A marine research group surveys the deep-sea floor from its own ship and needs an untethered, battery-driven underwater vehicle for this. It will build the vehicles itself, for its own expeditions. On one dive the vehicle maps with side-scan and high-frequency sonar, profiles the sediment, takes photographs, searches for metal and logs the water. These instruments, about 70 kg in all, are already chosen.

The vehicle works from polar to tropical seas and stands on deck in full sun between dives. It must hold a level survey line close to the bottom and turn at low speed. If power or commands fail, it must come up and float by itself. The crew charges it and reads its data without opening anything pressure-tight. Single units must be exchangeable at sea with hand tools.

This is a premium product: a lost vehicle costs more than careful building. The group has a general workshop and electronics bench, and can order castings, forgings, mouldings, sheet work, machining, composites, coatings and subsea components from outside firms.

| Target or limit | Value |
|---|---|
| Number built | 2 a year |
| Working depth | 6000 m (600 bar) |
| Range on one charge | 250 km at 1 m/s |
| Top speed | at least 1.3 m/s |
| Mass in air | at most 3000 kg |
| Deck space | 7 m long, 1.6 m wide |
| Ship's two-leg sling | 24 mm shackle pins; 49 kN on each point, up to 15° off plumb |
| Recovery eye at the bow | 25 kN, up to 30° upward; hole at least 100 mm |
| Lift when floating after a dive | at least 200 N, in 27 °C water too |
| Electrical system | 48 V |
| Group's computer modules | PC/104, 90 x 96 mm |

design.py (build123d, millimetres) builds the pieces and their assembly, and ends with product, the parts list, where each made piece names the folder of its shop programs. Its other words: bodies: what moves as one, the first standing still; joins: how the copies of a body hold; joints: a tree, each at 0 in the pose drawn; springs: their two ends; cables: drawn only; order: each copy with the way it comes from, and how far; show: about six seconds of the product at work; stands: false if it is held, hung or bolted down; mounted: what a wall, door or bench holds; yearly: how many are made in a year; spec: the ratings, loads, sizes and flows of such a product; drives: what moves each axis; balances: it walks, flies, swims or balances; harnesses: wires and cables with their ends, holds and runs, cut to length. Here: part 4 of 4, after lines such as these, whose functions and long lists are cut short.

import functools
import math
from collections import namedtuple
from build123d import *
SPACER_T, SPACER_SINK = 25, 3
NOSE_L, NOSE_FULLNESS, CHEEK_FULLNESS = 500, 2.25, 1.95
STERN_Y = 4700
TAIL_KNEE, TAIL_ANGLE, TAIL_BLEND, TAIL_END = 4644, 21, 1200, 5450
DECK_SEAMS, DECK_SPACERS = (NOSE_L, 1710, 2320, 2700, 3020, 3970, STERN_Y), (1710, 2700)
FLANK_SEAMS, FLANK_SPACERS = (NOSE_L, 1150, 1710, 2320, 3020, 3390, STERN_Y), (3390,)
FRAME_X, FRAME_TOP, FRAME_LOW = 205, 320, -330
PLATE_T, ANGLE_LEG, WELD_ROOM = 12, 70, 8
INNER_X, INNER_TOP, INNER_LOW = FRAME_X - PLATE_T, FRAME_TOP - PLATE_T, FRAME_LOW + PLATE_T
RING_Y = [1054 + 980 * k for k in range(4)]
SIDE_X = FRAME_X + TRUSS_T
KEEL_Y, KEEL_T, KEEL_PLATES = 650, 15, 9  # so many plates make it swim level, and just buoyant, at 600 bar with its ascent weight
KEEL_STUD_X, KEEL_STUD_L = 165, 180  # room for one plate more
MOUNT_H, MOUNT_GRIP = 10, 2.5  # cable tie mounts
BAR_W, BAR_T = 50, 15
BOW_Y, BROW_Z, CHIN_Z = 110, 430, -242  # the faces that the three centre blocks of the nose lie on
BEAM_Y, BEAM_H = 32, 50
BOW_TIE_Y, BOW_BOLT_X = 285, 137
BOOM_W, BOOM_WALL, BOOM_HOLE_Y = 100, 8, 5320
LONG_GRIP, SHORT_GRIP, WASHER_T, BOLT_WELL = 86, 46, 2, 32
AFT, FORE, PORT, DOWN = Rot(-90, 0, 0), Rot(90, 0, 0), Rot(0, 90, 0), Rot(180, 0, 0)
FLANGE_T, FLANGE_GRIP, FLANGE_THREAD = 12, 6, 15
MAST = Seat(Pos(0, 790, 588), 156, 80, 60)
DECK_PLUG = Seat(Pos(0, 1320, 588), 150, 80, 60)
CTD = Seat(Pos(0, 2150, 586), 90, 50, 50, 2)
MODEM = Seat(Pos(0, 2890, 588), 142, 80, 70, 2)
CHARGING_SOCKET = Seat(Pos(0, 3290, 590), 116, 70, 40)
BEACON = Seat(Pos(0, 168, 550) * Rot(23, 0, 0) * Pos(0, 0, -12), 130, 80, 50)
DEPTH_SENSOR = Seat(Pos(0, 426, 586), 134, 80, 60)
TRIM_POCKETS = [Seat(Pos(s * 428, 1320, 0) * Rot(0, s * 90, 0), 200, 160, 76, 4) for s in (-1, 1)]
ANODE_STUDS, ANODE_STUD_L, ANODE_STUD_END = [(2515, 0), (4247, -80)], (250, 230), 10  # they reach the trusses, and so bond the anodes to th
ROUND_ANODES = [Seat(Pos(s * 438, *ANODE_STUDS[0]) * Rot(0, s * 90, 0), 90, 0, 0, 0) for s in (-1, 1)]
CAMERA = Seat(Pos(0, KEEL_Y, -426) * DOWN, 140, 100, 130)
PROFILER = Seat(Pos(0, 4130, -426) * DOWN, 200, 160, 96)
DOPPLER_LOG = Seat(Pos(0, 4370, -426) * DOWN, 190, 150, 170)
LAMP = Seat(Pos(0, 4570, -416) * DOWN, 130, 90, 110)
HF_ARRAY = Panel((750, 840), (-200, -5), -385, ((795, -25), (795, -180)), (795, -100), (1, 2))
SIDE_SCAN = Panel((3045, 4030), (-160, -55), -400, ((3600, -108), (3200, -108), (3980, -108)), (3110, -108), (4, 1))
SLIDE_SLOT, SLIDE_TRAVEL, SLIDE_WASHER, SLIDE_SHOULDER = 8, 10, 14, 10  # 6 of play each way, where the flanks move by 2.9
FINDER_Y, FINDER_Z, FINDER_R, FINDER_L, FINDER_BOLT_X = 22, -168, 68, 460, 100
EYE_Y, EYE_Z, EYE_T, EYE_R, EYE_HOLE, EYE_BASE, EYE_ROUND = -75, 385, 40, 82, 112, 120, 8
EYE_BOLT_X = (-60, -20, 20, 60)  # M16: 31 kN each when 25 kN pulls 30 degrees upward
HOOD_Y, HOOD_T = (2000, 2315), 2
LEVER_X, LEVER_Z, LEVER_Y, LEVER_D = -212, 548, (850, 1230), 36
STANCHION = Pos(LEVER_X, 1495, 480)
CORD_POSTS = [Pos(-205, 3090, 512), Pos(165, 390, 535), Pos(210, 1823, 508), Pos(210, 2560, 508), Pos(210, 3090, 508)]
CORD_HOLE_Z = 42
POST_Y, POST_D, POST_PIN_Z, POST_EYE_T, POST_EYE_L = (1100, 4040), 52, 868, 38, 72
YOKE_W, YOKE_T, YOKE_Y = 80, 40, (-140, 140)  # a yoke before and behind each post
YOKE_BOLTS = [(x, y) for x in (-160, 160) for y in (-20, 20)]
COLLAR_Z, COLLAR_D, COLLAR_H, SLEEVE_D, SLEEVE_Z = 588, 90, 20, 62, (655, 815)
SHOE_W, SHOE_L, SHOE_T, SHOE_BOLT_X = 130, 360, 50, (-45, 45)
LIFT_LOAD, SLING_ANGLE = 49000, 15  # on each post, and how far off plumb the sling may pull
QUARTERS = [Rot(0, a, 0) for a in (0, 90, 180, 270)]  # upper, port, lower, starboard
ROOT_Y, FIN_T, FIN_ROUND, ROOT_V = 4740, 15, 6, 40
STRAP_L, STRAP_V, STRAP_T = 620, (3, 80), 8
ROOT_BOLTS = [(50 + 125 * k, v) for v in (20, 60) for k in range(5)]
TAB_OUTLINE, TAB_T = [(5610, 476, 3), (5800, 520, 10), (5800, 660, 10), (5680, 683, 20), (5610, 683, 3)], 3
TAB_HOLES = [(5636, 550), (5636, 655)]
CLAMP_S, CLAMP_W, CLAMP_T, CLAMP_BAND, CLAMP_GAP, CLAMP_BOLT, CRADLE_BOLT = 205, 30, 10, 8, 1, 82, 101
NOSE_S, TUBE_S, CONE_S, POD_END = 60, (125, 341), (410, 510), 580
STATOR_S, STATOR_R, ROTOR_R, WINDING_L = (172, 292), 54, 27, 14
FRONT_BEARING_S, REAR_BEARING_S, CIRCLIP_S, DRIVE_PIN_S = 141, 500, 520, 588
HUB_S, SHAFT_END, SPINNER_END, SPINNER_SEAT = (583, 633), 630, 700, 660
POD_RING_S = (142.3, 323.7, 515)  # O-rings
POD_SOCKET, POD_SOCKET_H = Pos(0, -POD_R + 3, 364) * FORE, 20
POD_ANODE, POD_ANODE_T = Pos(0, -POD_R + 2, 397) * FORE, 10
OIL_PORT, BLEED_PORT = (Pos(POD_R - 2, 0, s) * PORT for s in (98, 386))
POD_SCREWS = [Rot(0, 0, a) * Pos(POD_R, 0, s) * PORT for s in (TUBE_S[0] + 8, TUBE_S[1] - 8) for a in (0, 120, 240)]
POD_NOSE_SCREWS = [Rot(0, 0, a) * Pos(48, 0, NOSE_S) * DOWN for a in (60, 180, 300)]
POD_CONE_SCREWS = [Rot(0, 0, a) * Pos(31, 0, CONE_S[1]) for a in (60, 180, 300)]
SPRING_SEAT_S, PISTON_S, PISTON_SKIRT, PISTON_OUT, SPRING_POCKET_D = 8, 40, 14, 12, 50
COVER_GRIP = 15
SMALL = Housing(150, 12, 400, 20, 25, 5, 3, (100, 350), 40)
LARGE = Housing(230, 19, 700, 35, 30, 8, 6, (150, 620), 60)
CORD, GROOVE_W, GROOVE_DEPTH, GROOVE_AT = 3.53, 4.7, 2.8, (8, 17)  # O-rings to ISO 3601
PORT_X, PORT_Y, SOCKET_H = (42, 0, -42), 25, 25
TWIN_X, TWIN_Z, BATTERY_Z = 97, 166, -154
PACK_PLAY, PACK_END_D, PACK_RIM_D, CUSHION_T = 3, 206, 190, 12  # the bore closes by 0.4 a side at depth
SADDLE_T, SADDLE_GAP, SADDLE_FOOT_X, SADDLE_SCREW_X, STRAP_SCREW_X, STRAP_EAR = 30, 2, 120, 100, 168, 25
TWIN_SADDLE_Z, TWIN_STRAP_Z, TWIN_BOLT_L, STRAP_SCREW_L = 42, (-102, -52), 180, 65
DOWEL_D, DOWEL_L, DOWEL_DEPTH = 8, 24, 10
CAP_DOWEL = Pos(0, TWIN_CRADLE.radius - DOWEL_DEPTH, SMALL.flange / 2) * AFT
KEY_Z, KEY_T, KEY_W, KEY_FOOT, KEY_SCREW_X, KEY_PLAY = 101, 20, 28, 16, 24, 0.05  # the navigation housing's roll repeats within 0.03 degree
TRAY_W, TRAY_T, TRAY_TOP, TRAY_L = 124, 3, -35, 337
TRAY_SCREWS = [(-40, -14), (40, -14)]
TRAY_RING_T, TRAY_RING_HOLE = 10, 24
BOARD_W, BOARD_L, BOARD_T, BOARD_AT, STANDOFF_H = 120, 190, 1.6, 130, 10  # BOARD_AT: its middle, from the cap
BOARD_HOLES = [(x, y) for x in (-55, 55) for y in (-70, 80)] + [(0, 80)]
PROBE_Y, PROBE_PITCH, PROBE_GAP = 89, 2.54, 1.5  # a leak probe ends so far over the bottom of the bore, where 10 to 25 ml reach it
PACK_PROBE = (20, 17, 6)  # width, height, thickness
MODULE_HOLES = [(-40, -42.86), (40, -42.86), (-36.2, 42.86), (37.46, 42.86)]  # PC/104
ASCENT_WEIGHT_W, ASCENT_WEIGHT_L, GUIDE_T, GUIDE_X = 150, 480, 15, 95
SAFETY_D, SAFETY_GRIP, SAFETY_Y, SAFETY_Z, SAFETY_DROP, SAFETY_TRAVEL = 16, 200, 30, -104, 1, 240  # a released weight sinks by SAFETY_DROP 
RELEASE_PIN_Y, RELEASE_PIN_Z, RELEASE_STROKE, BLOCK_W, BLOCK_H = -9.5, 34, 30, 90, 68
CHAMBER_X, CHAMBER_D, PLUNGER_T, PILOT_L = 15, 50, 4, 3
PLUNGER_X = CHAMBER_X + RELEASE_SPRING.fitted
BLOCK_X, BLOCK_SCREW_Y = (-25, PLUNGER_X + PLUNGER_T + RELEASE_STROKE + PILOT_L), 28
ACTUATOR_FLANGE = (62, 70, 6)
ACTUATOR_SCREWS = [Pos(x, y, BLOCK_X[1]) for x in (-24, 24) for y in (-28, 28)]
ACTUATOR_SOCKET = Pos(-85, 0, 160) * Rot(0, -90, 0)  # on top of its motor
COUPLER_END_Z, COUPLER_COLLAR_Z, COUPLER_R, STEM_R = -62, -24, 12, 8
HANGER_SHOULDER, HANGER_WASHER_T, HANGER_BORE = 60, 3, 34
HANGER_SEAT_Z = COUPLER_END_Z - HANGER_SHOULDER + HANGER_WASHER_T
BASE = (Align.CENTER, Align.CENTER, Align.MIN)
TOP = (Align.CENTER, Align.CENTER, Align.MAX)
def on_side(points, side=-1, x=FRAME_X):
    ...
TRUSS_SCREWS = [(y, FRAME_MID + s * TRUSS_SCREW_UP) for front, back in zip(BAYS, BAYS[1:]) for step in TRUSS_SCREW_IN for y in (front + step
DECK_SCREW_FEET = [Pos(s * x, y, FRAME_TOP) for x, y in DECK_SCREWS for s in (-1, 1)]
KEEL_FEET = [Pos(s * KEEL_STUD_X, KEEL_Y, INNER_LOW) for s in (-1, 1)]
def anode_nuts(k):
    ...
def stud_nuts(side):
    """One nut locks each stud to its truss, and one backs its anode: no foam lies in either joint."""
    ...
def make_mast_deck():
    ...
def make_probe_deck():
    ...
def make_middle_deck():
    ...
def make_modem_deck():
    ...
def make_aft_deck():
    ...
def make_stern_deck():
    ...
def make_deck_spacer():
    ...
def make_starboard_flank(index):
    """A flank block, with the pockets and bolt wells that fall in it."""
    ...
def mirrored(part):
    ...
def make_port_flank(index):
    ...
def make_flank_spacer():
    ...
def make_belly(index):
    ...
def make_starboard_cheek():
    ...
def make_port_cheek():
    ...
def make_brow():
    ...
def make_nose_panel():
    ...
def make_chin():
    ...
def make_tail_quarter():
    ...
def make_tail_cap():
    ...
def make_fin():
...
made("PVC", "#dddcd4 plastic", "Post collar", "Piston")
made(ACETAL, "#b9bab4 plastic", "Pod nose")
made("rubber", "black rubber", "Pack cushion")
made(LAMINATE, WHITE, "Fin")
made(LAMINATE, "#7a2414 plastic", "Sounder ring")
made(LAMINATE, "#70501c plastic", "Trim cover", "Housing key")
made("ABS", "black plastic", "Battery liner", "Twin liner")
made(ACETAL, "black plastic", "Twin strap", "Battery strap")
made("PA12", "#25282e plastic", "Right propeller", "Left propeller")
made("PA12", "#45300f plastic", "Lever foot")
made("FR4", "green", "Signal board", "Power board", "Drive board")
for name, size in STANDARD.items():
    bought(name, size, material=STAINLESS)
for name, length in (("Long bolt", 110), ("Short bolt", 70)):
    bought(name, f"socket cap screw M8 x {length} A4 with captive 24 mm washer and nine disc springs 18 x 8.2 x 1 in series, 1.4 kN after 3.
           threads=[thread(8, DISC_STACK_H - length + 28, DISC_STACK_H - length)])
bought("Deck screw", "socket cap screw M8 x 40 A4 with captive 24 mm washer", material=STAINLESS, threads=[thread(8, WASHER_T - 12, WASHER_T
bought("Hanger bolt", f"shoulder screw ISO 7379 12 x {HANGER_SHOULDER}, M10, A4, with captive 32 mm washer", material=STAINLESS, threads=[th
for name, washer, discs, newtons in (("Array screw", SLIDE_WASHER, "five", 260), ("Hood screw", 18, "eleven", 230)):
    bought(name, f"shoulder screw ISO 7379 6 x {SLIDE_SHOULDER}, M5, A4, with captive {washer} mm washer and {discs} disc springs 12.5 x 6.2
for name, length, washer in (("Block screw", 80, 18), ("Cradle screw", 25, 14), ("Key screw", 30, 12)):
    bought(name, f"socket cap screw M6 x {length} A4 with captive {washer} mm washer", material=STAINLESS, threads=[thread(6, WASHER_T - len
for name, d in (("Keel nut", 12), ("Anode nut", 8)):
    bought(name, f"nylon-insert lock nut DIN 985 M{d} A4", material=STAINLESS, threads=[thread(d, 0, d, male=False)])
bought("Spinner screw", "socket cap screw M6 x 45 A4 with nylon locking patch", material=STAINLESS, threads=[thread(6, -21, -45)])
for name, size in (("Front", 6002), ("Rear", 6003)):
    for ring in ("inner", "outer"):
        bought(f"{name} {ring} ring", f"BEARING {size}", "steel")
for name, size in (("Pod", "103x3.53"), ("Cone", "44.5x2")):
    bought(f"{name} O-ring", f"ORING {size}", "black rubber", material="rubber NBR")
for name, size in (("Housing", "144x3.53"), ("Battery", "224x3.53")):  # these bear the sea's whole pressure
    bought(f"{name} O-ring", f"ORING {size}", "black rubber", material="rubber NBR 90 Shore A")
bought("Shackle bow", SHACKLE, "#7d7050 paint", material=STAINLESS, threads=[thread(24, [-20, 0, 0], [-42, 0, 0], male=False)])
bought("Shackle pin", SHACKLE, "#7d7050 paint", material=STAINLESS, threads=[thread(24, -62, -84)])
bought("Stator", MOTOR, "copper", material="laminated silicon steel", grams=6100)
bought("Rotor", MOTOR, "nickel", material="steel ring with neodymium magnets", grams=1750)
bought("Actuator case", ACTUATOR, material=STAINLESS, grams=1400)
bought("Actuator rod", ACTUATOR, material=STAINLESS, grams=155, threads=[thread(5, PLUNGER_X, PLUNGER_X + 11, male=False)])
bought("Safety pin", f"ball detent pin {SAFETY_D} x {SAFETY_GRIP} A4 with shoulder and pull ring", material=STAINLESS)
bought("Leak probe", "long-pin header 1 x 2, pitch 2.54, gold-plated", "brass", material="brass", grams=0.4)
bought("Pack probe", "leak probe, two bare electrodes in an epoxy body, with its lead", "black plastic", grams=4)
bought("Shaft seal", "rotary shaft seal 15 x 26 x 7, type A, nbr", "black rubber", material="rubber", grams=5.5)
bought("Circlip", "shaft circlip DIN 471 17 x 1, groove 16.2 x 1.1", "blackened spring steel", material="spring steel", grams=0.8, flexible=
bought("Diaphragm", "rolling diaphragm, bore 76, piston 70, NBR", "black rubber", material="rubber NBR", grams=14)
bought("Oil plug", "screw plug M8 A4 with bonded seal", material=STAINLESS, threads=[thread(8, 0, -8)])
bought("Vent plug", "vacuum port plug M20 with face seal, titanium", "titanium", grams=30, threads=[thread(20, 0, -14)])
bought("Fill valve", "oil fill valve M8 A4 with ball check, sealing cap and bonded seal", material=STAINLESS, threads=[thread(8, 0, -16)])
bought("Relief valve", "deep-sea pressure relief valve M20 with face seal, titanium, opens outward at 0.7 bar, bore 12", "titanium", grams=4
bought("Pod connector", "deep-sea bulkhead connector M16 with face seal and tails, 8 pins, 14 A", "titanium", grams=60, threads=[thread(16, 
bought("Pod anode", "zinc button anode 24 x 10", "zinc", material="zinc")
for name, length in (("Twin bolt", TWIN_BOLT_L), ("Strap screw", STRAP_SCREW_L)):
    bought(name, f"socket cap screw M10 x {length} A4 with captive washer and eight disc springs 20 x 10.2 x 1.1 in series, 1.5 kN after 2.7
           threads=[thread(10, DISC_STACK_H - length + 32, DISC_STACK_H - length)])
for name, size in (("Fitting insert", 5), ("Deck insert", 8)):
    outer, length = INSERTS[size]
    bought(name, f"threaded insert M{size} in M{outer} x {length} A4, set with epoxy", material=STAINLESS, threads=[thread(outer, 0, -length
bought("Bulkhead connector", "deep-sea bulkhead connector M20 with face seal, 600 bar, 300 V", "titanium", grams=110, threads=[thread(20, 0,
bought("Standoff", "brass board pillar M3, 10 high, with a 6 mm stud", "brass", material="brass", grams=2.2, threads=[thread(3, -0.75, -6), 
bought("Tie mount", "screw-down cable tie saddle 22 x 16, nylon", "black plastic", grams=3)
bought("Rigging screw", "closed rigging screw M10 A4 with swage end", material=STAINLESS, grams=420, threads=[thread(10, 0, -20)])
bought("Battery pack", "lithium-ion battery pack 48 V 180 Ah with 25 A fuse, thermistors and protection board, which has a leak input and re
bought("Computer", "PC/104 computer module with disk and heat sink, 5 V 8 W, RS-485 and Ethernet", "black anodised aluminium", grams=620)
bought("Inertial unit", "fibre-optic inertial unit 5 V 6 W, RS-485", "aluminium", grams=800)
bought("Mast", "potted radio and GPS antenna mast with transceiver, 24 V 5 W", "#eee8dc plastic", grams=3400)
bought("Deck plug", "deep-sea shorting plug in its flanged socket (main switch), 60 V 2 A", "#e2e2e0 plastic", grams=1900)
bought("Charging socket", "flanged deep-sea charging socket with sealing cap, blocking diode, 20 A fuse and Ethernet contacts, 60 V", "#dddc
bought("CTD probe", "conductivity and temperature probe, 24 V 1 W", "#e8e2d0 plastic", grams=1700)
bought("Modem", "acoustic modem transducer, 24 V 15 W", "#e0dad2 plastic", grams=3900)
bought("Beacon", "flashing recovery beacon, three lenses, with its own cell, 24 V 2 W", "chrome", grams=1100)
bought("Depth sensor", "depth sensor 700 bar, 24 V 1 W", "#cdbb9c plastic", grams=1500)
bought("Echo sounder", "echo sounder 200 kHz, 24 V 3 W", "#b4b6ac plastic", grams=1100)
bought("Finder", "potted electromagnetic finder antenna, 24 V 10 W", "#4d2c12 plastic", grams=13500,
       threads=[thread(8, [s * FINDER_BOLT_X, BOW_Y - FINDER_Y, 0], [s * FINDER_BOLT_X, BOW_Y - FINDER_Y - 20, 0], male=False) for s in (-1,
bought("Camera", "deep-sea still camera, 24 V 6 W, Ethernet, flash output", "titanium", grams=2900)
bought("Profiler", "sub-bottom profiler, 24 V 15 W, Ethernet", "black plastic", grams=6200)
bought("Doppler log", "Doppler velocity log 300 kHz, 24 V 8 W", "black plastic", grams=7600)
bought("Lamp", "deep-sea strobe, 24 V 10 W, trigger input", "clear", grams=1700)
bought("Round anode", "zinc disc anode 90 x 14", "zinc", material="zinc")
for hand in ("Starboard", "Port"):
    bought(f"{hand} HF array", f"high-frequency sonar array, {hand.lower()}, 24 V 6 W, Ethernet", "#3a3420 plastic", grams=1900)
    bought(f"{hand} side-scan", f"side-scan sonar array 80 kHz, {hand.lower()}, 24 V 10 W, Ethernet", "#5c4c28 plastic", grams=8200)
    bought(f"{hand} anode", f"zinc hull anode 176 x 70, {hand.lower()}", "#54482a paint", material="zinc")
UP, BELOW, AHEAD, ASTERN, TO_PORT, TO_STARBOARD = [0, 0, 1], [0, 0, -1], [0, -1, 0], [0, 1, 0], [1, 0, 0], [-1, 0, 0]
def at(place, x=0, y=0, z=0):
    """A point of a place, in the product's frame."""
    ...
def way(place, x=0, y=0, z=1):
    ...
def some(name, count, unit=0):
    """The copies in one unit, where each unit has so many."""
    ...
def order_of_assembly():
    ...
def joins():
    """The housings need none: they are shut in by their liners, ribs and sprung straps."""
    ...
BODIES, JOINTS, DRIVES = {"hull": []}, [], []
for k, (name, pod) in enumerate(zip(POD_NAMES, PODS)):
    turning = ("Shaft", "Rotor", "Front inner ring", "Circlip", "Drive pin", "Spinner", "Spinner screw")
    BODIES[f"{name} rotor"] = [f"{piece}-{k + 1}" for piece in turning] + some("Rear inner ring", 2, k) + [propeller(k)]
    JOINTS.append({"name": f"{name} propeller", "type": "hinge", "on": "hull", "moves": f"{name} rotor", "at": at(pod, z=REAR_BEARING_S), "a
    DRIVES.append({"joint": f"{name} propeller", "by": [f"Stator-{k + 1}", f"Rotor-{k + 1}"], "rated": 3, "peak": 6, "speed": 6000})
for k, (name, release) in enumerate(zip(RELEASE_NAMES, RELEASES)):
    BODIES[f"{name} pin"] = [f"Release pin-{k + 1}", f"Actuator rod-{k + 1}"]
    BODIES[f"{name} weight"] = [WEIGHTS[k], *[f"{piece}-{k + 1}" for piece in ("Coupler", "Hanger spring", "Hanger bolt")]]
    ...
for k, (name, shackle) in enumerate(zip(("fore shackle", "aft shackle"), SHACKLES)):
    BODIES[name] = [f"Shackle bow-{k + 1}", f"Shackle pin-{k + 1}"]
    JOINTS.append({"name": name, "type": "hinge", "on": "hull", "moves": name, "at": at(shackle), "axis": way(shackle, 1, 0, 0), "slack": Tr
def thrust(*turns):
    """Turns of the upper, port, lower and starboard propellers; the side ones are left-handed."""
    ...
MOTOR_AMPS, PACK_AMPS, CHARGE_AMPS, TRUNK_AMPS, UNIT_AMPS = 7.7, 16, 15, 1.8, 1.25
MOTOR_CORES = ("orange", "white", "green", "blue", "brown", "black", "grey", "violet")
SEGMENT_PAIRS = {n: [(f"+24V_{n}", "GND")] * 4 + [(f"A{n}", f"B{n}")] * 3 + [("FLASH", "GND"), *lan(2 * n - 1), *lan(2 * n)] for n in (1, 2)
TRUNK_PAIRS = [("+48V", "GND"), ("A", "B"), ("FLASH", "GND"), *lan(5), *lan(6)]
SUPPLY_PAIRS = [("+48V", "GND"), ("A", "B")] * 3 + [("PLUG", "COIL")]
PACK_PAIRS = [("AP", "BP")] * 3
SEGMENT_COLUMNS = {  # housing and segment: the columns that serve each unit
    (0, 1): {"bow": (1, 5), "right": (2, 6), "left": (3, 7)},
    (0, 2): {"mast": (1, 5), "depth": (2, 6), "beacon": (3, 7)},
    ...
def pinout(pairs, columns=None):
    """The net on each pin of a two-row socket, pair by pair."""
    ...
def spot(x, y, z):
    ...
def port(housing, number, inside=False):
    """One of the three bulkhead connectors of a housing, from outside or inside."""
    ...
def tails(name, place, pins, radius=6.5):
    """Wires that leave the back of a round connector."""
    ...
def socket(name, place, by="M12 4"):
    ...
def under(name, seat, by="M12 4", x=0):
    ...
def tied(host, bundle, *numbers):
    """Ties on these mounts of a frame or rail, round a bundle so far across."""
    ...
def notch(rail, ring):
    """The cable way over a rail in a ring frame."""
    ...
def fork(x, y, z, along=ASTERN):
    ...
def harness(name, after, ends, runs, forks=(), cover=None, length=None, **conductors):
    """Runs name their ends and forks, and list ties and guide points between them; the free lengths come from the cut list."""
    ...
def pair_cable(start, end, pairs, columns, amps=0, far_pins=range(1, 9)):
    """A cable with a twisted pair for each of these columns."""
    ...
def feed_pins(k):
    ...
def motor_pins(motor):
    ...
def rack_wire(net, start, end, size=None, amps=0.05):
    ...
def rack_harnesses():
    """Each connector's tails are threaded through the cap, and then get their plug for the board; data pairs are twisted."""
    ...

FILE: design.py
def unit_leads():
    for k, battery in enumerate(BATTERIES):
        floor = LARGE.flange + LARGE.spigot + 60
        leads = [(f"Pack lead {k + 1}", (1, 2), 1)] + [("Charge lead", (3, 4), -1)] * (battery is BATTERIES[-1])  # a pack's two power sockets lie in parallel
        for name, pins, up in leads:
            ends = {"port": tails(f"Bulkhead connector-{19 + k}", battery * Pos(0, 3.5 * up, SMALL.flange + SMALL.spigot), pins, radius=3),
                    "pack": {"on": f"Battery pack-{k + 1}", "by": "XT60", "at": at(battery, 0, 70 * up, floor), "out": AHEAD, "row": TO_PORT, "keyed": "either socket serves"}}
            wires = [[net, f"port.{pin}", f"pack.{n}", f"AWG12 silicone {colour}", PACK_AMPS if up > 0 else CHARGE_AMPS] for n, pin, net, colour in zip((2, 1), pins, ("BAT", "GND"), ("red", "black"))]
            loop = [at(battery, x, y * up, floor - z) for x, y, z in ((25, 8, 25), (66, 32, 28), (28, 66, 48))]
            yield harness(name, f"@pack {k + 1}", ends, [["port", *loop, "pack"]], cover="sleeve", length=230, wires=wires)
        ends = {"port": tails(f"Bulkhead connector-{19 + k}", battery * Pos(-8.5, 0, SMALL.flange + SMALL.spigot) * Rot(0, 0, 90), (5, 6), radius=1),
                "pack": {"on": f"Battery pack-{k + 1}", "by": "JST XH 2", "at": at(battery, -50, 50, floor), "out": AHEAD, "row": TO_PORT}}
        wires = [rack_wire(net, f"port.{n + 4}", f"pack.{n}") for n, net in enumerate(PACK_PAIRS[k], 1)]
        yield harness(f"Pack data {k + 1}", f"@pack {k + 1}", ends, [["port", at(battery, -30, -15, floor - 40), at(battery, -72, 10, floor - 35), "pack"]], cover="twisted", length=190, wires=wires)
        ends = {"probe": tails(f"Pack probe-{k + 1}", PACK_PROBES[k] * Pos(0, PACK_PROBE[1], -PACK_PROBE[2] / 2) * AFT, (1, 2), radius=1),
                "pack": {"on": f"Battery pack-{k + 1}", "by": "JST PH 2", "at": at(battery, -35, -60, floor), "out": AHEAD, "row": TO_PORT}}
        wires = [rack_wire(net, f"probe.{n}", f"pack.{n}") for n, net in enumerate(("LEAK", "GND"), 1)]
        yield harness(f"Pack probe lead {k + 1}", f"Pack probe-{k + 1}", ends, [["probe", "pack"]], length=90, wires=wires)
    for k, pod in enumerate(PODS):
        pins = motor_pins("")
        ends = {"stator": {"on": f"Stator-{k + 1}", "by": "Mini-Fit 2x4", "at": at(pod, 0, 35, STATOR_S[1] + WINDING_L), "out": way(pod), "row": way(pod, 1, 0, 0), "fitted_in_place": True},
                "port": tails(f"Pod connector-{k + 1}", pod * POD_SOCKET * Pos(0, 0, -15) * DOWN, pins, radius=4.5)}
        wires = [[net, f"stator.{pin}", f"port.{pin}", f"AWG{16 if net in 'UVW' else 24} PTFE {MOTOR_CORES[pin - 1]}", MOTOR_AMPS if net in "UVW" else 0.02] for pin, net in pins.items()]
        yield harness(f"{POD_NAMES[k].capitalize()} motor leads", f"Stator-{k + 1}", ends, [["stator", at(pod, 6, 30, 360), at(pod, 26, 12, 380), at(pod, 24, -12, 372), "port"]], length=135, wires=wires)


def segment(name, housing, number, units, forks, runs):
    cables = [pair_cable("port", unit, SEGMENT_PAIRS[number], columns, UNIT_AMPS) for unit, columns in SEGMENT_COLUMNS[housing, number].items()]
    return harness(name, "Lamp-1", {"port": port(housing, number), **units}, runs, forks, cables=cables)


def device_harnesses():
    hf, scan = ({hand.lower(): socket(f"{hand} {name}-1", on_side([panel.lead], side, -panel.floor)[0] * DOWN, "M12 8") for hand, side in (("Starboard", -1), ("Port", 1))}
                for name, panel in (("HF array", HF_ARRAY), ("side-scan", SIDE_SCAN)))
    releases = [socket(f"Actuator case-{k + 1}", release * PIN_LINE * ACTUATOR_SOCKET) for k, release in enumerate(RELEASES)]
    yield segment("Sounders", 0, 1, {name: under(f"Echo sounder-{k + 1}", seat) for k, (name, seat) in enumerate(zip(("bow", "right", "left"), SOUNDERS))}, {"a": fork(-75, 410, 18, [0.5, -0.8, -0.35])}, [
        ["port", *tied("Ring frame-1", 12.9, 1), *tied("Fore bulkhead-1", 12.9, 1), "a"],
        ["a", (0, 350, 25), (90, 340, 50), (115, 260, 45), (35, 205, 25), "bow"], ["a", (-35, 345, -40), (-10, 330, -110), (-70, 320, -125), (-150, 277, -100), "right"],
        ["a", (-10, 360, -15), (50, 420, -20), (110, 420, -35), (110, 330, -65), (150, 277, -100), "left"]])
    yield segment("Deck sensors", 0, 2, {"mast": under("Mast-1", MAST), "depth": under("Depth sensor-1", DEPTH_SENSOR), "beacon": under("Beacon-1", BEACON)}, {"a": fork(-50, 930, 229), "b": fork(-55, 580, 229)}, [
        ["port", *tied("Ring frame-1", 12.9, 0), "a"], ["a", (-25, 860, 185), (10, 790, 135), (25, 735, 180), (5, 775, 270), (0, MAST.place.position.Y, 340), "mast"], ["a", "b"],
        ["b", (-15, 505, 195), (35, 420, 160), (45, 365, 230), (5, 420, 350), "depth"], ["b", *tied("Fore bulkhead-1", 6.2, 0), (-60, 400, 170), (-40, 290, 130), (-10, 245, 230), (0, 240, 380), "beacon"]])
    yield segment("Survey sensors", 1, 1, {"finder": socket("Finder-1", Pos(0, BOW_Y, FINDER_Z) * AFT), "camera": under("Camera-1", CAMERA, "M12 8"), "release": releases[0]}, {"a": fork(80, 940, 0, BELOW), "b": fork(TWIN_X, 1300, 191)}, [
        ["port", "b"], ["b", *tied("Ring frame-1", 13.2, 2), "a"], ["a", (85, 860, -85), *tied("Fore bulkhead-1", 6.2, 2), (10, 250, -168), "finder"],
        ["a", (50, 870, -70), (10, 720, -85), (0, KEEL_Y, -170), "camera"],
        ["b", (108, 1250, 170), (150, 1232, 150), (188, 1290, 152), *tied("port upper", 6.2, 1, 2, 3), notch("port upper", 2), (165, 2115, 140), (155, 2150, 0), "release"]])
    yield segment("Sonar arrays", 1, 2, {"right": hf["starboard"], "left": hf["port"], "release": releases[1]}, {"a": fork(140, 830, 50, BELOW)}, [
        ["port", notch("port upper", 1), *tied("port upper", 13.5, 0), "a"], ["a", (80, 815, -55), (-150, 795, -100), "right"], ["a", (145, 805, -50), (215, 795, -100), "left"], ["a", (148, 860, -50), "release"]])
    yield segment("Midship sensors", 2, 1, {"right": scan["starboard"], "left": scan["port"], "modem": under("Modem-1", MODEM), "probe": under("CTD probe-1", CTD)}, {"a": fork(-97, 3250, 191), "b": fork(-55, 2950, 229)}, [
        ["port", "a"], ["a", (-110, 3140, 130), (-130, 3110, -40), (-215, 3110, -108), "right"], ["a", (-80, 3170, 120), (-20, 3165, -20), (150, 3112, -104), "left"],
        ["a", *tied("Ring frame-3", 12.4, 0), "b"], ["b", (-30, 2870, 205), (25, 2815, 185), (70, 2850, 215), (20, 2888, 275), (0, MODEM.place.position.Y, 340), "modem"],
        ["b", *tied("starboard upper", 6.2, 1, 0), (-110, 2280, 110), (-20, 2170, 100), (0, 2145, 220), (0, CTD.place.position.Y, 340), "probe"]])
    yield segment("Stern sensors", 2, 2, {"log": under("Doppler log-1", DOPPLER_LOG), "lamp": under("Lamp-1", LAMP, "M12 8"), "profiler": under("Profiler-1", PROFILER, "M12 8")}, {"a": fork(-180, 4030, 36)}, [
        ["port", (-58, 3250, 150), (-120, 3250, 45), *tied("starboard lower", 13.5, 5, 6, 7), notch("starboard lower", 4), "a"], ["a", (-140, 4150, -20), (-30, 4330, -110), "log"],
        ["a", (-170, 4170, -30), (-120, 4400, -80), (-20, 4545, -170), "lamp"], ["a", (-130, 4105, -20), (-20, 4130, -170), "profiler"]])


def power_harnesses():
    ends = {"port": port(3, 2), "control": port(0, 0), "payload": port(1, 0), "navigation": port(2, 0), "plug": under("Deck plug-1", DECK_PLUG),
            "data": under("Charging socket-1", CHARGING_SOCKET, "M12 8", -16)}
    cables = [pair_cable("port", end, SUPPLY_PAIRS, (2 * k + 1, 2 * k + 2), TRUNK_AMPS, pinout(TRUNK_PAIRS, (1, 2))) for k, end in enumerate(HOUSING_NAMES[:3])]
    cables += [pair_cable("payload", end, TRUNK_PAIRS, columns, far_pins=pinout(TRUNK_PAIRS, columns)) for end, columns in (("navigation", (3, 4, 5)), ("control", (6, 7)))]
    cables += [pair_cable("navigation", "data", TRUNK_PAIRS, (6, 7)),
               {"kind": "2x0.5 subsea cable", "d": 5, "from": "port", "to": "plug", "cores": [["PLUG", "7", "1", "red", 0.15], ["COIL", "14", "2", "black", 0.15]]}]
    yield harness("Trunk", "Lamp-1", ends, [
        ["port", "a"], ["a", (100, 3140, 235), (0, 3100, 260), (-115, 3160, 245), "c"], ["c", "navigation"],
        ["c", (-140, 3200, 215), (-135, 3215, 280), (-110, 3290, 275), (-65, 3320, 245), (-20, 3298, 275), (-16, CHARGING_SOCKET.place.position.Y, 340), "data"],
        ["a", notch("port upper", 3), *tied("port upper", 14.5, 6, 5, 4), *tied("port lower", 14.5, 3), notch("port lower", 2), *tied("port lower", 14.5, 2, 1, 0), "b"],
        ["b", (100, 1250, 55), (60, 1230, 130), (55, 1300, 188), "payload"], ["b", (60, 1190, 30), (-70, 1160, 50), (-139, 1210, 140), (-139, 1290, 188), "control"],
        ["b", (95, 1190, 60), (30, 1150, 130), (0, 1230, 170), (0, 1310, 225), (0, DECK_PLUG.place.position.Y, 340), "plug"]],
        {"a": fork(139, 3260, 191), "b": fork(150, 1320, 15, [0.4, 0.9, -0.15]), "c": fork(-139, 3260, 191)}, cover="ties", cables=cables)

    packs = {f"pack{k + 1}": {"on": f"Bulkhead connector-{19 + k}", "by": "M23 6", "at": at(battery, z=-SOCKET_H), "out": AHEAD} for k, battery in enumerate(BATTERIES)}
    cables = [{"kind": "4x4 subsea cable with a twisted pair", "d": 10.5, "from": "port", "to": pack,
               "cores": [["BAT", str(k + 4), "1", "red", PACK_AMPS], ["GND", str(k + 1), "2", "black", PACK_AMPS],
                         ["AP", str(k + 7), "5", "white 0.25 mm2", 0.05], ["BP", str(k + 10), "6", "blue 0.25 mm2", 0.05]]} for k, pack in enumerate(packs)]
    cables.append({"kind": "2x4 subsea cable", "d": 9.6, "from": "charge", "to": "pack3", "cores": [["BAT", "1", "3", "red", CHARGE_AMPS], ["GND", "2", "4", "black", CHARGE_AMPS]]})
    yield harness("Batteries", "Lamp-1", {"port": {**port(3, 0), "by": "M23 12"}, **packs, "charge": under("Charging socket-1", CHARGING_SOCKET, "M23 6", 10)}, [
        ["port", "a"], ["a", (25, 3240, 130), (5, 3310, 75), (0, 3370, 130), (10, 3310, 250), (10, CHARGING_SOCKET.place.position.Y, 330), "charge"], ["a", (10, 3060, 0), (0, 3040, -110), "pack3"], ["a", *tied("Ring frame-3", 21, 1), *tied("starboard lower", 21, 4, 3), "b"],
        ["b", (-130, 2095, -10), (-50, 2058, -110), "pack2"], ["b", notch("starboard lower", 2), *tied("starboard lower", 10.5, 2, 1, 0), (-140, 1140, -20), (-50, 1078, -115), "pack1"]],
        {"a": fork(30, 3170, 130, [0.35, 0.75, 0.55]), "b": fork(-185, 2220, 12)}, cables=cables)

    feeds = {"right": {**port(4, 1), "by": "M23 6"}, "left": {**port(5, 1), "by": "M23 6"}}
    cables = [{"kind": "6x1.5 screened twisted-pair subsea cable", "d": 9, "from": "port", "to": feed,
               "cores": [[net, str(pin), str(n + 1), ("black", "grey", "white 0.25 mm2", "red", "brown", "blue 0.25 mm2")[n], 0.05 if net in "AB" else MOTOR_AMPS] for n, (pin, net) in enumerate(feed_pins(k).items())]} for k, feed in enumerate(feeds)]
    yield harness("Drive feed", "Lamp-1", {"port": {**port(3, 1), "by": "M23 12"}, **feeds}, [
        ["port", (102, 3245, 150), (140, 3248, 45), *tied("port lower", 18, 4, 5), (125, 3835, 35), "a"], ["a", (85, 4010, 170), "left"], ["a", (0, 3994, 150), (-80, 4060, 188), "right"]],
        {"a": fork(80, 3915, 80, [-0.35, 0.7, 0.6])}, cables=cables)

    for housing, side, rail, pods in ((4, -1, "starboard lower", (3, 2)), (5, 1, "port lower", (0, 1))):
        ends, cables = {}, []
        runs = [["a", *tied(rail, 19.8, -1), (side * 85, 4590, side * 12), (side * 16, STERN_Y, side * 12), "b"]]
        for motor, (number, k) in enumerate(zip((0, 2), pods), 1):
            plug, x = f"plug{motor}", side * TWIN_X - PORT_X[number]
            ends[plug] = {**port(housing, number), "by": "M23 8"}
            ends[POD_NAMES[k]] = socket(f"Pod connector-{k + 1}", PODS[k] * POD_SOCKET * Pos(0, 0, POD_SOCKET_H), "M17 8")
            runs += [[plug, (x, 4058, 140), ((x + side * 130) / 2, 4085, 50), "a"], ["b", at(QUARTERS[k], 0, BOOM_HOLE_Y - 55, 16), at(QUARTERS[k], 0, BOOM_HOLE_Y, 50), POD_NAMES[k]]]
            cores = [[net, str(pin), str(pin), MOTOR_CORES[pin - 1] + " 1.5 mm2" * (net[0] in "UVW"), MOTOR_AMPS if net[0] in "UVW" else 0.02] for pin, net in motor_pins(motor).items()]
            cables.append({"kind": "8x0.25 screened subsea motor cable, Hall cores in a screen of their own", "d": 9.9, "from": plug, "to": POD_NAMES[k], "cores": cores})
        yield harness(f"Thruster cables, {HOUSING_NAMES[housing]}", "Lamp-1", ends, runs, {"a": fork(side * 145, 4200, 22, [side * 0.35, 0.9, -0.15]), "b": fork(side * 14, 5150, side * 12)}, cables=cables)


if __name__ == "__main__":
    assembly = Compound(children=[
        # Frame
        *copies(make_upper_starboard_stringer()),  # Upper starboard stringer
        *copies(make_upper_port_stringer()),  # Upper port stringer
        *copies(make_lower_starboard_stringer()),  # Lower starboard stringer
        *copies(make_lower_port_stringer()),  # Lower port stringer
        *copies(make_ring_frame(), [Pos(0, y, 0) for y in RING_Y]),  # Ring frame
        *copies(make_fore_bulkhead(), [Pos(0, NOSE_L, 0)]),  # Fore bulkhead
        *copies(make_stern_bulkhead(), [Pos(0, STERN_Y, 0)]),  # Stern bulkhead
        *copies(make_bow_bulkhead()),  # Bow bulkhead
        *copies(make_bow_plate(), [Pos(-FRAME_X - INNER_X, 0, 0), Location()]),  # Bow plate
        *copies(make_bow_beam(), [Pos(0, BEAM_Y, BROW_Z - BEAM_H / 2)]),  # Bow beam
        *copies(make_bow_tie(), [Pos(0, BOW_TIE_Y, z) for z in (BROW_Z - BAR_T, CHIN_Z)]),  # Bow tie
        *copies(make_cross_bar(), raised(BAR_BACKS + STERN_BARS, -BAR_T)),  # Cross bar
        *copies(make_side_truss(0), TRUSSES),  # Side truss A
        *copies(make_side_truss(1), TRUSSES),  # Side truss B
        *copies(make_side_truss(2), TRUSSES),  # Side truss C
        *copies(make_side_truss(3), TRUSSES),  # Side truss D
        *copies(make_side_truss(4), TRUSSES),  # Side truss E
        *copies(cap_screw(10, 20), on_side(TRUSS_SCREWS, -1, SIDE_X) + on_side(TRUSS_SCREWS, 1, SIDE_X)),  # Truss screw
        *copies(make_keel_plate(), [Pos(0, KEEL_Y, INNER_LOW + KEEL_T * k) for k in range(KEEL_PLATES)]),  # Keel plate
        *copies(rod(12, KEEL_STUD_L, TOP), raised(KEEL_FEET, KEEL_STUD_L - PLATE_T)),  # Keel stud
        *copies(nut(12, 19, 12), raised(KEEL_FEET, KEEL_T * KEEL_PLATES)),  # Keel nut
        *copies(make_tie_mount(), all_of(TIE_MOUNTS)),  # Tie mount
        *copies(button_screw(4, 10), raised(all_of(TIE_MOUNTS), MOUNT_GRIP)),  # Mount screw
        *copies(make_tail_boom(), [Pos(0, STERN_Y, 0)]),  # Tail boom
        *copies(make_boom_end(), [Pos(0, TAIL_END, 0) * AFT]),  # Boom end
        *copies(make_tail_web(), QUARTERS),  # Tail web
        *copies(make_log_deck(), [Pos(0, DOPPLER_LOG.place.position.Y, INNER_LOW)]),  # Log deck
        *copies(make_log_tube(), [DOPPLER_LOG.place]),  # Log tube
        # Lifting and towing
        *copies(make_yoke(), YOKES),  # Yoke
        *copies(cap_screw(10, 50), each(YOKES, *[Pos(x, y, -YOKE_T) * DOWN for x, y in YOKE_BOLTS])),  # Yoke screw
        *copies(make_lifting_post(), raised(SHACKLES, INNER_TOP - POST_PIN_Z)),  # Lifting post
        *copies(make_post_shoe(), SHOES),  # Post shoe
        *copies(cap_screw(16, 70), each(YOKES, *[Pos(x, 0, -YOKE_T) * DOWN for x in SHOE_BOLT_X])),  # Shoe screw
        *copies(make_post_collar(), [Pos(0, y, COLLAR_Z) for y in POST_Y]),  # Post collar
        *copies(make_shackle_bow(), SHACKLES),  # Shackle bow
        *copies(make_shackle_pin(), each(SHACKLES, Pos(POST_EYE_T / 2 + 23, 0, 0) * PORT)),  # Shackle pin
        *copies(make_bow_eye(), [Pos(0, BEAM_Y, EYE_Z)]),  # Bow eye
        *copies(cap_screw(16, 120), [Pos(x, BOW_Y + PLATE_T, EYE_Z + EYE_T / 2) * AFT for x in EYE_BOLT_X]),  # Eye screw
        # Foam
        *foam("Mast deck", make_mast_deck()),  # Mast deck
        *foam("Probe deck", make_probe_deck()),  # Probe deck
        *foam("Middle deck", make_middle_deck()),  # Middle deck
        *foam("Modem deck", make_modem_deck()),  # Modem deck
        *foam("Aft deck", make_aft_deck()),  # Aft deck
        *foam("Stern deck", make_stern_deck()),  # Stern deck
        *foam("Deck spacer", make_deck_spacer(), [Pos(0, y + SPACER_T / 2, FRAME_TOP) * FORE for y in DECK_SPACERS]),  # Deck spacer
        *foam("Starboard flank A", make_starboard_flank(0)),  # Starboard flank A
        *foam("Starboard flank B", make_starboard_flank(1)),  # Starboard flank B
        *foam("Starboard flank C", make_starboard_flank(2)),  # Starboard flank C
        *foam("Starboard flank D", make_starboard_flank(3)),  # Starboard flank D
        *foam("Starboard flank E", make_starboard_flank(4)),  # Starboard flank E
        *foam("Starboard flank F", make_starboard_flank(5)),  # Starboard flank F
        *foam("Port flank A", make_port_flank(0)),  # Port flank A
        *foam("Port flank B", make_port_flank(1)),  # Port flank B
        *foam("Port flank C", make_port_flank(2)),  # Port flank C
        *foam("Port flank D", make_port_flank(3)),  # Port flank D
        *foam("Port flank E", make_port_flank(4)),  # Port flank E
        *foam("Port flank F", make_port_flank(5)),  # Port flank F
        *foam("Flank spacer", make_flank_spacer(), [Pos(0, FLANK_SPACERS[0], 0) * Rot(0, 0, a) * FORE for a in (0, 180)]),  # Flank spacer
        *foam("Fore belly", make_belly(0)),  # Fore belly
        *foam("Middle belly", make_belly(1)),  # Middle belly
        *foam("Aft belly", make_belly(2)),  # Aft belly
        *foam("Starboard cheek", make_starboard_cheek()),  # Starboard cheek
        *foam("Port cheek", make_port_cheek()),  # Port cheek
        *foam("Brow", make_brow()),  # Brow
        *foam("Nose panel", make_nose_panel()),  # Nose panel
        *foam("Chin", make_chin()),  # Chin
        *foam("Tail quarter", make_tail_quarter(), QUARTERS),  # Tail quarter
        *foam("Tail cap", make_tail_cap(), [Pos(0, TAIL_END, 0) * AFT]),  # Tail cap
        *copies(cap_screw(8, 110, washer=24, discs=18), raised(all_of(LONG_BOLTS), LONG_GRIP)),  # Long bolt
        *copies(cap_screw(8, 70, washer=24, discs=18), raised(all_of(SHORT_BOLTS), SHORT_GRIP)),  # Short bolt
        *copies(cap_screw(8, 40, washer=24), each(DECK_SCREW_FEET, Pos(0, 0, -PLATE_T) * DOWN)),  # Deck screw
        *copies(make_insert(8), all_of(DECK_INSERTS)),  # Deck insert
        *copies(make_insert(5), all_of(FITTING_INSERTS)),  # Fitting insert
        # Sensors and fittings
        *copies(make_mast(), [MAST.place]),  # Mast
        *copies(make_deck_plug(), [DECK_PLUG.place]),  # Deck plug
        *copies(make_ctd(), [CTD.place]),  # CTD probe
        *copies(make_hood(), [HOOD]),  # Hood
        *copies(make_modem(), [MODEM.place]),  # Modem
        *copies(make_charging_socket(), [CHARGING_SOCKET.place]),  # Charging socket
        *copies(make_beacon(), [BEACON.place]),  # Beacon
        *copies(make_depth_sensor(), [DEPTH_SENSOR.place]),  # Depth sensor
        *copies(make_echo_sounder(), [seat.place for seat in SOUNDERS]),  # Echo sounder
        *copies(make_sounder_ring(), [seat.place for seat in SOUNDERS]),  # Sounder ring
        *copies(make_finder(), [Pos(0, FINDER_Y, FINDER_Z)]),  # Finder
        *copies(cap_screw(8, 30), [Pos(s * FINDER_BOLT_X, BOW_Y + PLATE_T, FINDER_Z) * AFT for s in (-1, 1)]),  # Finder screw
        *copies(make_camera(), [CAMERA.place]),  # Camera
        *copies(make_profiler(), [PROFILER.place]),  # Profiler
        *copies(make_doppler_log(), [DOPPLER_LOG.place]),  # Doppler log
        *copies(make_lamp(), [LAMP.place]),  # Lamp
        *copies(flank_panel(HF_ARRAY)),  # Starboard HF array
        *copies(mirrored(flank_panel(HF_ARRAY))),  # Port HF array
        *copies(flank_panel(SIDE_SCAN)),  # Starboard side-scan
        *copies(mirrored(flank_panel(SIDE_SCAN))),  # Port side-scan
        *copies(make_stern_anode()),  # Starboard anode
        *copies(mirrored(make_stern_anode())),  # Port anode
        *copies(rod(8, ANODE_STUD_L[1], TOP), raised(anode_nuts(1), ANODE_STUD_END)),  # Stern anode stud
        *copies(make_round_anode(), [seat.place for seat in ROUND_ANODES]),  # Round anode
        *copies(rod(8, ANODE_STUD_L[0], TOP), raised(anode_nuts(0), ANODE_STUD_END)),  # Round anode stud
        *copies(nut(8, 13, 8), anode_nuts(0) + anode_nuts(1)),  # Anode nut
        *copies(nut(8, 13, 6.8), stud_nuts(-1) + stud_nuts(1)),  # Stud nut
        *copies(make_trim_weight(), [seat.place for seat in TRIM_POCKETS]),  # Trim weight
        *copies(make_trim_cover(), [seat.place for seat in TRIM_POCKETS]),  # Trim cover
        *copies(button_screw(6, 30), raised([seat.place for seat in TRIM_POCKETS], FLANGE_T)),  # Trim screw
        *copies(make_lever_foot(), [LEVER]),  # Lever foot
        *copies(make_lever_rod(), [LEVER * AFT]),  # Lever rod
        *copies(make_rigging_screw(), [Pos(LEVER_X, LEVER_Y[1], LEVER_Z) * AFT]),  # Rigging screw
        *copies(make_stanchion(), [STANCHION]),  # Stanchion
        *copies(make_cord_post(), CORD_POSTS),  # Cord post
        *copies(rod(8, 40, TOP), raised([STANCHION, *CORD_POSTS], 16)),  # Stud
        *copies(cap_screw(5, 20), all_of(FITTING_SCREWS)),  # Fitting screw
        *copies(shoulder_screw(6, SLIDE_SHOULDER, FLANGE_GRIP, SLIDE_WASHER, discs=12.5), all_of(ARRAY_SCREWS)),  # Array screw
        *copies(shoulder_screw(6, SLIDE_SHOULDER, HOOD_T, 18, discs=12.5), all_of(HOOD_SCREWS)),  # Hood screw
        # Fins
        *copies(make_fin(), QUARTERS),  # Fin
        *copies(make_root_strap(), raised(ROOTS, FIN_T / 2)),  # Root strap
        *copies(make_tapped_root_strap(), raised(ROOTS, -FIN_T / 2 - STRAP_T)),  # Tapped root strap
        *copies(button_screw(6, 30), each(ROOTS, *[Pos(u, v, FIN_T / 2 + STRAP_T) for u, v in ROOT_BOLTS])),  # Root screw
        *copies(make_trim_tab(), each(QUARTERS[::2], Pos(-FIN_T / 2 - TAB_T, 0, 0))),  # Trim tab
        *copies(button_screw(6, 16), each(QUARTERS[::2], *on_side(TAB_HOLES, -1, FIN_T / 2 + TAB_T))),  # Tab screw
        *copies(make_pod_clamp(), each(PODS, Pos(0, 0, CLAMP_S) * Rot(0, 0, 180))),  # Pod clamp
        *copies(make_tapped_pod_clamp(), raised(PODS, CLAMP_S)),  # Tapped pod clamp
        *copies(cap_screw(6, 35), each(PODS, *on_side([(-CLAMP_BOLT, CLAMP_S), (CLAMP_BOLT, CLAMP_S)], -1, FIN_T / 2 + CLAMP_T))),  # Clamp screw
        *copies(cap_screw(6, 25, washer=14), each(PODS, *on_side([(-CRADLE_BOLT, CLAMP_S), (CRADLE_BOLT, CLAMP_S)], -1, FIN_T / 2))),  # Cradle screw
        # Thrusters
        *copies(make_pod_nose(), PODS),  # Pod nose
        *copies(make_compensator_spring(), raised(PODS, SPRING_SEAT_S)),  # Compensator spring
        *copies(make_piston(), PODS),  # Piston
        *copies(make_diaphragm(), PODS),  # Diaphragm
        *copies(make_front_carrier(), PODS),  # Front carrier
        *copies(make_fill_valve(), each(PODS, OIL_PORT)),  # Fill valve
        *copies(screw_plug(8, 8, 14), each(PODS, BLEED_PORT)),  # Oil plug
        *copies(make_motor_tube(), PODS),  # Motor tube
        *copies(make_stator(), PODS),  # Stator
        *copies(make_rotor(), raised(PODS, STATOR_S[0])),  # Rotor
        *copies(make_shaft(), ROTORS),  # Shaft
        *copies(plain_ring(15, 20.4, 9), raised(PODS, FRONT_BEARING_S)),  # Front inner ring
        *copies(plain_ring(20.5, 32, 9), raised(PODS, FRONT_BEARING_S)),  # Front outer ring
        *copies(plain_ring(17, 22.8, 10), each(PODS, Pos(0, 0, REAR_BEARING_S), Pos(0, 0, REAR_BEARING_S + 10))),  # Rear inner ring
        *copies(plain_ring(22.9, 35, 10), each(PODS, Pos(0, 0, REAR_BEARING_S), Pos(0, 0, REAR_BEARING_S + 10))),  # Rear outer ring
        *copies(make_circlip(), raised(PODS, CIRCLIP_S)),  # Circlip
        *copies(make_rear_carrier(), PODS),  # Rear carrier
        *copies(make_pod_connector(), each(PODS, POD_SOCKET)),  # Pod connector
        *copies(plain_ring(5.5, 24, POD_ANODE_T), each(PODS, POD_ANODE)),  # Pod anode
        *copies(cap_screw(5, 20), raised(each(PODS, POD_ANODE), POD_ANODE_T)),  # Anode screw
        *copies(make_seal_cone(), PODS),  # Seal cone
        *copies(make_shaft_seal(), each(PODS, Pos(0, 0, POD_END - 1) * DOWN)),  # Shaft seal
        *copies(o_ring(103, CORD), each(PODS, *[Pos(0, 0, s) for s in POD_RING_S[:2]])),  # Pod O-ring
        *copies(o_ring(44.5, 2), raised(PODS, POD_RING_S[2])),  # Cone O-ring
        *copies(countersunk_screw(4, 12), each(PODS, *raised(POD_SCREWS, -0.12))),  # Tube screw
        *copies(cap_screw(4, 25), each(PODS, *raised(POD_NOSE_SCREWS + POD_CONE_SCREWS, COVER_GRIP))),  # Cover screw
        *copies(rod(5, 30, BASE), each(ROTORS, Pos(-15, 0, DRIVE_PIN_S) * PORT)),  # Drive pin
        *copies(make_right_propeller(), raised(ROTORS[::2], HUB_S[0])),  # Right propeller
        *copies(make_left_propeller(), raised(ROTORS[1::2], HUB_S[0])),  # Left propeller
        *copies(make_spinner(), PODS),  # Spinner
        *copies(cap_screw(6, 45), raised(PODS, SPINNER_SEAT)),  # Spinner screw
        # Electronics housings
        *copies(make_housing_tube(), raised(HOUSINGS, SMALL.flange)),  # Housing tube
        *copies(make_connector_cap(), HOUSINGS),  # Connector cap

        *copies(make_end_cap(), each(HOUSINGS, SMALL_END)),  # End cap
        *copies(o_ring(144, CORD), each(each(HOUSINGS, Location(), SMALL_END), *[Pos(0, 0, SMALL.flange + z) for z in GROOVE_AT]) + raised(TRAY_RINGS, TRAY_RING_T / 2)),  # Housing O-ring
        *copies(cap_screw(5, 30), each(each(HOUSINGS, Location(), SMALL_END), *each(cap_bolts(SMALL), DOWN))),  # Housing screw
        *copies(make_bulkhead_connector(), each(HOUSINGS, *[Pos(x, PORT_Y, 0) * DOWN for x in PORT_X]) + each(BATTERIES, DOWN)),  # Bulkhead connector
        *copies(screw_plug(20, 14, 28), each(HOUSINGS, SMALL_END * DOWN) + each(BATTERIES, LARGE_END * DOWN)),  # Vent plug
        *copies(make_relief_valve(), each(HOUSINGS, SMALL_END * Pos(0, SMALL.valve, 0) * DOWN) + each(each(BATTERIES, Location(), LARGE_END), Pos(0, LARGE.valve, 0) * DOWN)),  # Relief valve
        *copies(make_tray(), TRAYS),  # Tray
        *copies(cap_screw(5, 10), each(TRAYS, *[Pos(x, TRAY_T, z) * AFT for x, z in TRAY_SCREWS])),  # Tray screw
        *copies(make_tray_ring(), TRAY_RINGS),  # Tray ring
        *copies(countersunk_screw(5, 16), each(TRAY_RINGS, *[Pos(x, y, TRAY_RING_T - 0.1) for x, y in TRAY_SCREWS])),  # Ring screw
        *copies(make_standoff(), each(each(TRAYS, BOARD_SEAT), *[Pos(x, y, -STANDOFF_H) for x, y in BOARD_HOLES])),  # Standoff
        *copies(make_signal_board(), each(TRAYS[:3], BOARD_SEAT)),  # Signal board
        *copies(make_power_board(), each(TRAYS[3:4], BOARD_SEAT)),  # Power board
        *copies(make_drive_board(), each(TRAYS[4:], BOARD_SEAT)),  # Drive board
        *copies(cap_screw(3, 6), each(each(TRAYS, BOARD_SEAT), *[Pos(x, y, BOARD_T) for x, y in BOARD_HOLES])),  # Board screw
        *copies(make_leak_probe(), each(TRAYS, BOARD_SEAT * Pos(0, PROBE_Y, 0))),  # Leak probe
        *copies(make_computer(), each(TRAYS[:2], MODULE_SEAT)),  # Computer
        *copies(make_inertial_unit(), each(TRAYS[2:3], MODULE_SEAT)),  # Inertial unit
        *copies(cap_screw(3, 6), each(each(TRAYS[:3], MODULE_SEAT), *[Pos(x, y, 3) for x, y in MODULE_HOLES])),  # Module screw
        *copies(make_twin_saddle(), TWIN_SADDLES),  # Twin saddle
        *copies(make_twin_liner(), each(TWIN_SADDLES, *TWIN_SEATS)),  # Twin liner
        *copies(make_housing_key(), [TWIN_SADDLES[2] * KEY_SEAT * AFT]),  # Housing key
        *copies(cap_screw(6, 30, washer=12), [TWIN_SADDLES[2] * KEY_SEAT * Pos(s * KEY_SCREW_X, 0, KEY_FOOT) for s in (-1, 1)]),  # Key screw
        *copies(rod(DOWEL_D, DOWEL_L, BASE), [HOUSINGS[2] * CAP_DOWEL]),  # Cap dowel
        *copies(make_twin_strap(), TWIN_SADDLES),  # Twin strap
        *copies(cap_screw(10, TWIN_BOLT_L, washer=25, discs=20), STRAP_BACKS),  # Twin bolt
        # Batteries
        *copies(make_battery_tube(), raised(BATTERIES, LARGE.flange)),  # Battery tube
        *copies(make_battery_cap(), each(BATTERIES, Location(), LARGE_END)),  # Battery cap
        *copies(o_ring(224, CORD), each(each(BATTERIES, Location(), LARGE_END), *[Pos(0, 0, LARGE.flange + z) for z in GROOVE_AT])),  # Battery O-ring
        *copies(cap_screw(8, 50), each(each(BATTERIES, Location(), LARGE_END), *each(cap_bolts(LARGE), DOWN))),  # Battery screw
        *copies(make_battery_pack(), raised(BATTERIES, LARGE.flange + LARGE.spigot + PACK_PLAY)),  # Battery pack
        *copies(make_pack_probe(), PACK_PROBES),  # Pack probe
        *copies(make_pack_cushion(), raised(each(BATTERIES, Location(), LARGE_END), LARGE.flange + LARGE.spigot)),  # Pack cushion
        *copies(make_battery_saddle(), BATTERY_SADDLES),  # Battery saddle
        *copies(make_battery_liner(), BATTERY_SADDLES),  # Battery liner
        *copies(make_battery_strap(), BATTERY_SADDLES),  # Battery strap
        *copies(cap_screw(10, STRAP_SCREW_L, washer=25, discs=20), STRAP_EARS),  # Strap screw
        *copies(cap_screw(10, 35), each(BAR_BACKS, Pos(-SADDLE_SCREW_X, 0, 0), Pos(SADDLE_SCREW_X, 0, 0))),  # Saddle screw
        # Ballast releases
        *copies(make_ballast_deck(), RELEASES),  # Ballast deck
        *copies(make_canister(), raised(RELEASES[1:], -PLATE_T)),  # Canister
        *copies(make_weight_guide(), [RELEASES[0] * Pos(x, 0, -PLATE_T) for x in (-GUIDE_X, GUIDE_X - GUIDE_T)]),  # Weight guide
        *copies(make_release_block(), RELEASES),  # Release block
        *copies(cap_screw(6, 80, washer=18), each(RELEASES, *[Pos(0, s * BLOCK_SCREW_Y, BLOCK_H) for s in (-1, 1)])),  # Block screw
        *copies(make_actuator_case(), each(RELEASES, PIN_LINE)),  # Actuator case
        *copies(cap_screw(5, 25), each(each(RELEASES, PIN_LINE), *raised(ACTUATOR_SCREWS, ACTUATOR_FLANGE[2]))),  # Actuator screw
        *copies(make_actuator_rod(), each(RELEASES, PIN_LINE)),  # Actuator rod
        *copies(make_release_pin(), each(RELEASES, PIN_LINE)),  # Release pin
        *copies(make_release_spring(), raised(each(RELEASES, PIN_LINE), CHAMBER_X)),  # Release spring
        *copies(make_ascent_weight(), RELEASES[:1]),  # Ascent weight
        *copies(make_drop_weight(), RELEASES[1:]),  # Drop weight
        *copies(make_coupler(), RELEASES),  # Coupler
        *copies(make_hanger_spring(), raised(RELEASES, HANGER_SEAT_Z)),  # Hanger spring
        *copies(shoulder_screw(12, HANGER_SHOULDER, HANGER_SHOULDER - HANGER_WASHER_T, 32), each(RELEASES, Pos(0, 0, COUPLER_END_Z) * DOWN)),  # Hanger bolt
        *copies(make_safety_pin(), SAFETY_PINS),  # Safety pin
    ])

product = {
    "name": "Klavesin-1R autonomous underwater vehicle",
    "yearly": 2,
    "pieces": PIECES,
    "bodies": BODIES,
    "joins": joins(),
    "joints": JOINTS,
    "drives": DRIVES,
    "springs": [{"copy": f"Release spring-{k + 1}", "from": ["hull", at(release * PIN_LINE, z=CHAMBER_X)], "to": [f"{name} pin", at(release * PIN_LINE, z=PLUNGER_X)]}
                for k, (name, release) in enumerate(zip(RELEASE_NAMES, RELEASES))],
    "order": order_of_assembly(),
    "harnesses": [*rack_harnesses(), *unit_leads(), *power_harnesses(), *device_harnesses()],
    "cables": [  # light cords along both shoulders; the vehicle is hauled only by its posts and bow eye
        {"d": 9, "finish": "#2f86b4 plastic", "through": [["hull", at(STANCHION, 0, 17, LEVER_Z - STANCHION.position.Z), ASTERN], ["hull", at(CORD_POSTS[0], z=CORD_HOLE_Z), ASTERN]]},
        {"d": 7, "finish": "#8a7458 plastic", "through": [["hull", at(post, z=CORD_HOLE_Z), ASTERN] for post in CORD_POSTS[1:]]},
    ],
    "show": [
        {"move": {f"{name} safety": SAFETY_TRAVEL for name in RELEASE_NAMES}, "seconds": 0.6},  # in the water, before the slings let go, the safety pins are drawn
        {"move": {"descent release": RELEASE_STROKE}, "seconds": 1.5},  # at the bottom the clutch lets go, and the spring draws the pin
        {"move": {"descent drop": 240}, "seconds": 0.5},
        {"move": thrust(4, 4, 4, 4), "seconds": 2, "steady": True},  # a survey line
        {"move": thrust(5, 7, 5, 2), "seconds": 1.2, "steady": True},  # turn to starboard
        {"move": thrust(4, 8, 8, 3), "seconds": 1.2, "steady": True},  # pitch up
        {"move": {"ascent release": RELEASE_STROKE}, "seconds": 1.5},
        {"move": {"ascent drop": 240}, "seconds": 0.5},
    ],
    "balances": True,  # it swims
    "stands": False,
    "mounted": some("Lifting post", 2),  # out of the water it hangs from the ship's slings, by the shackles on these posts
    "spec": {
        "grams": 2500000,
        "size": [1380, 5960, None],  # over the fins, and with the bow eye
        "volts": 48,
        "loads": [
            *[{"on": post, "newtons": LIFT_LOAD, "way": way(lean), "at": at(shackle)} for post, shackle in zip(some("Lifting post", 2), SHACKLES) for lean in (Rot(), Rot(SLING_ANGLE, 0, 0), Rot(0, SLING_ANGLE, 0))],
            {"on": "Bow eye-1", "newtons": 25000, "way": way(Rot(60, 0, 0)), "at": spot(0, EYE_Y - EYE_HOLE / 2, EYE_Z + EYE_T / 2)},
            *[{"joint": f"{name} propeller", "newton_metres": 6} for name in POD_NAMES],
        ],
    },
}
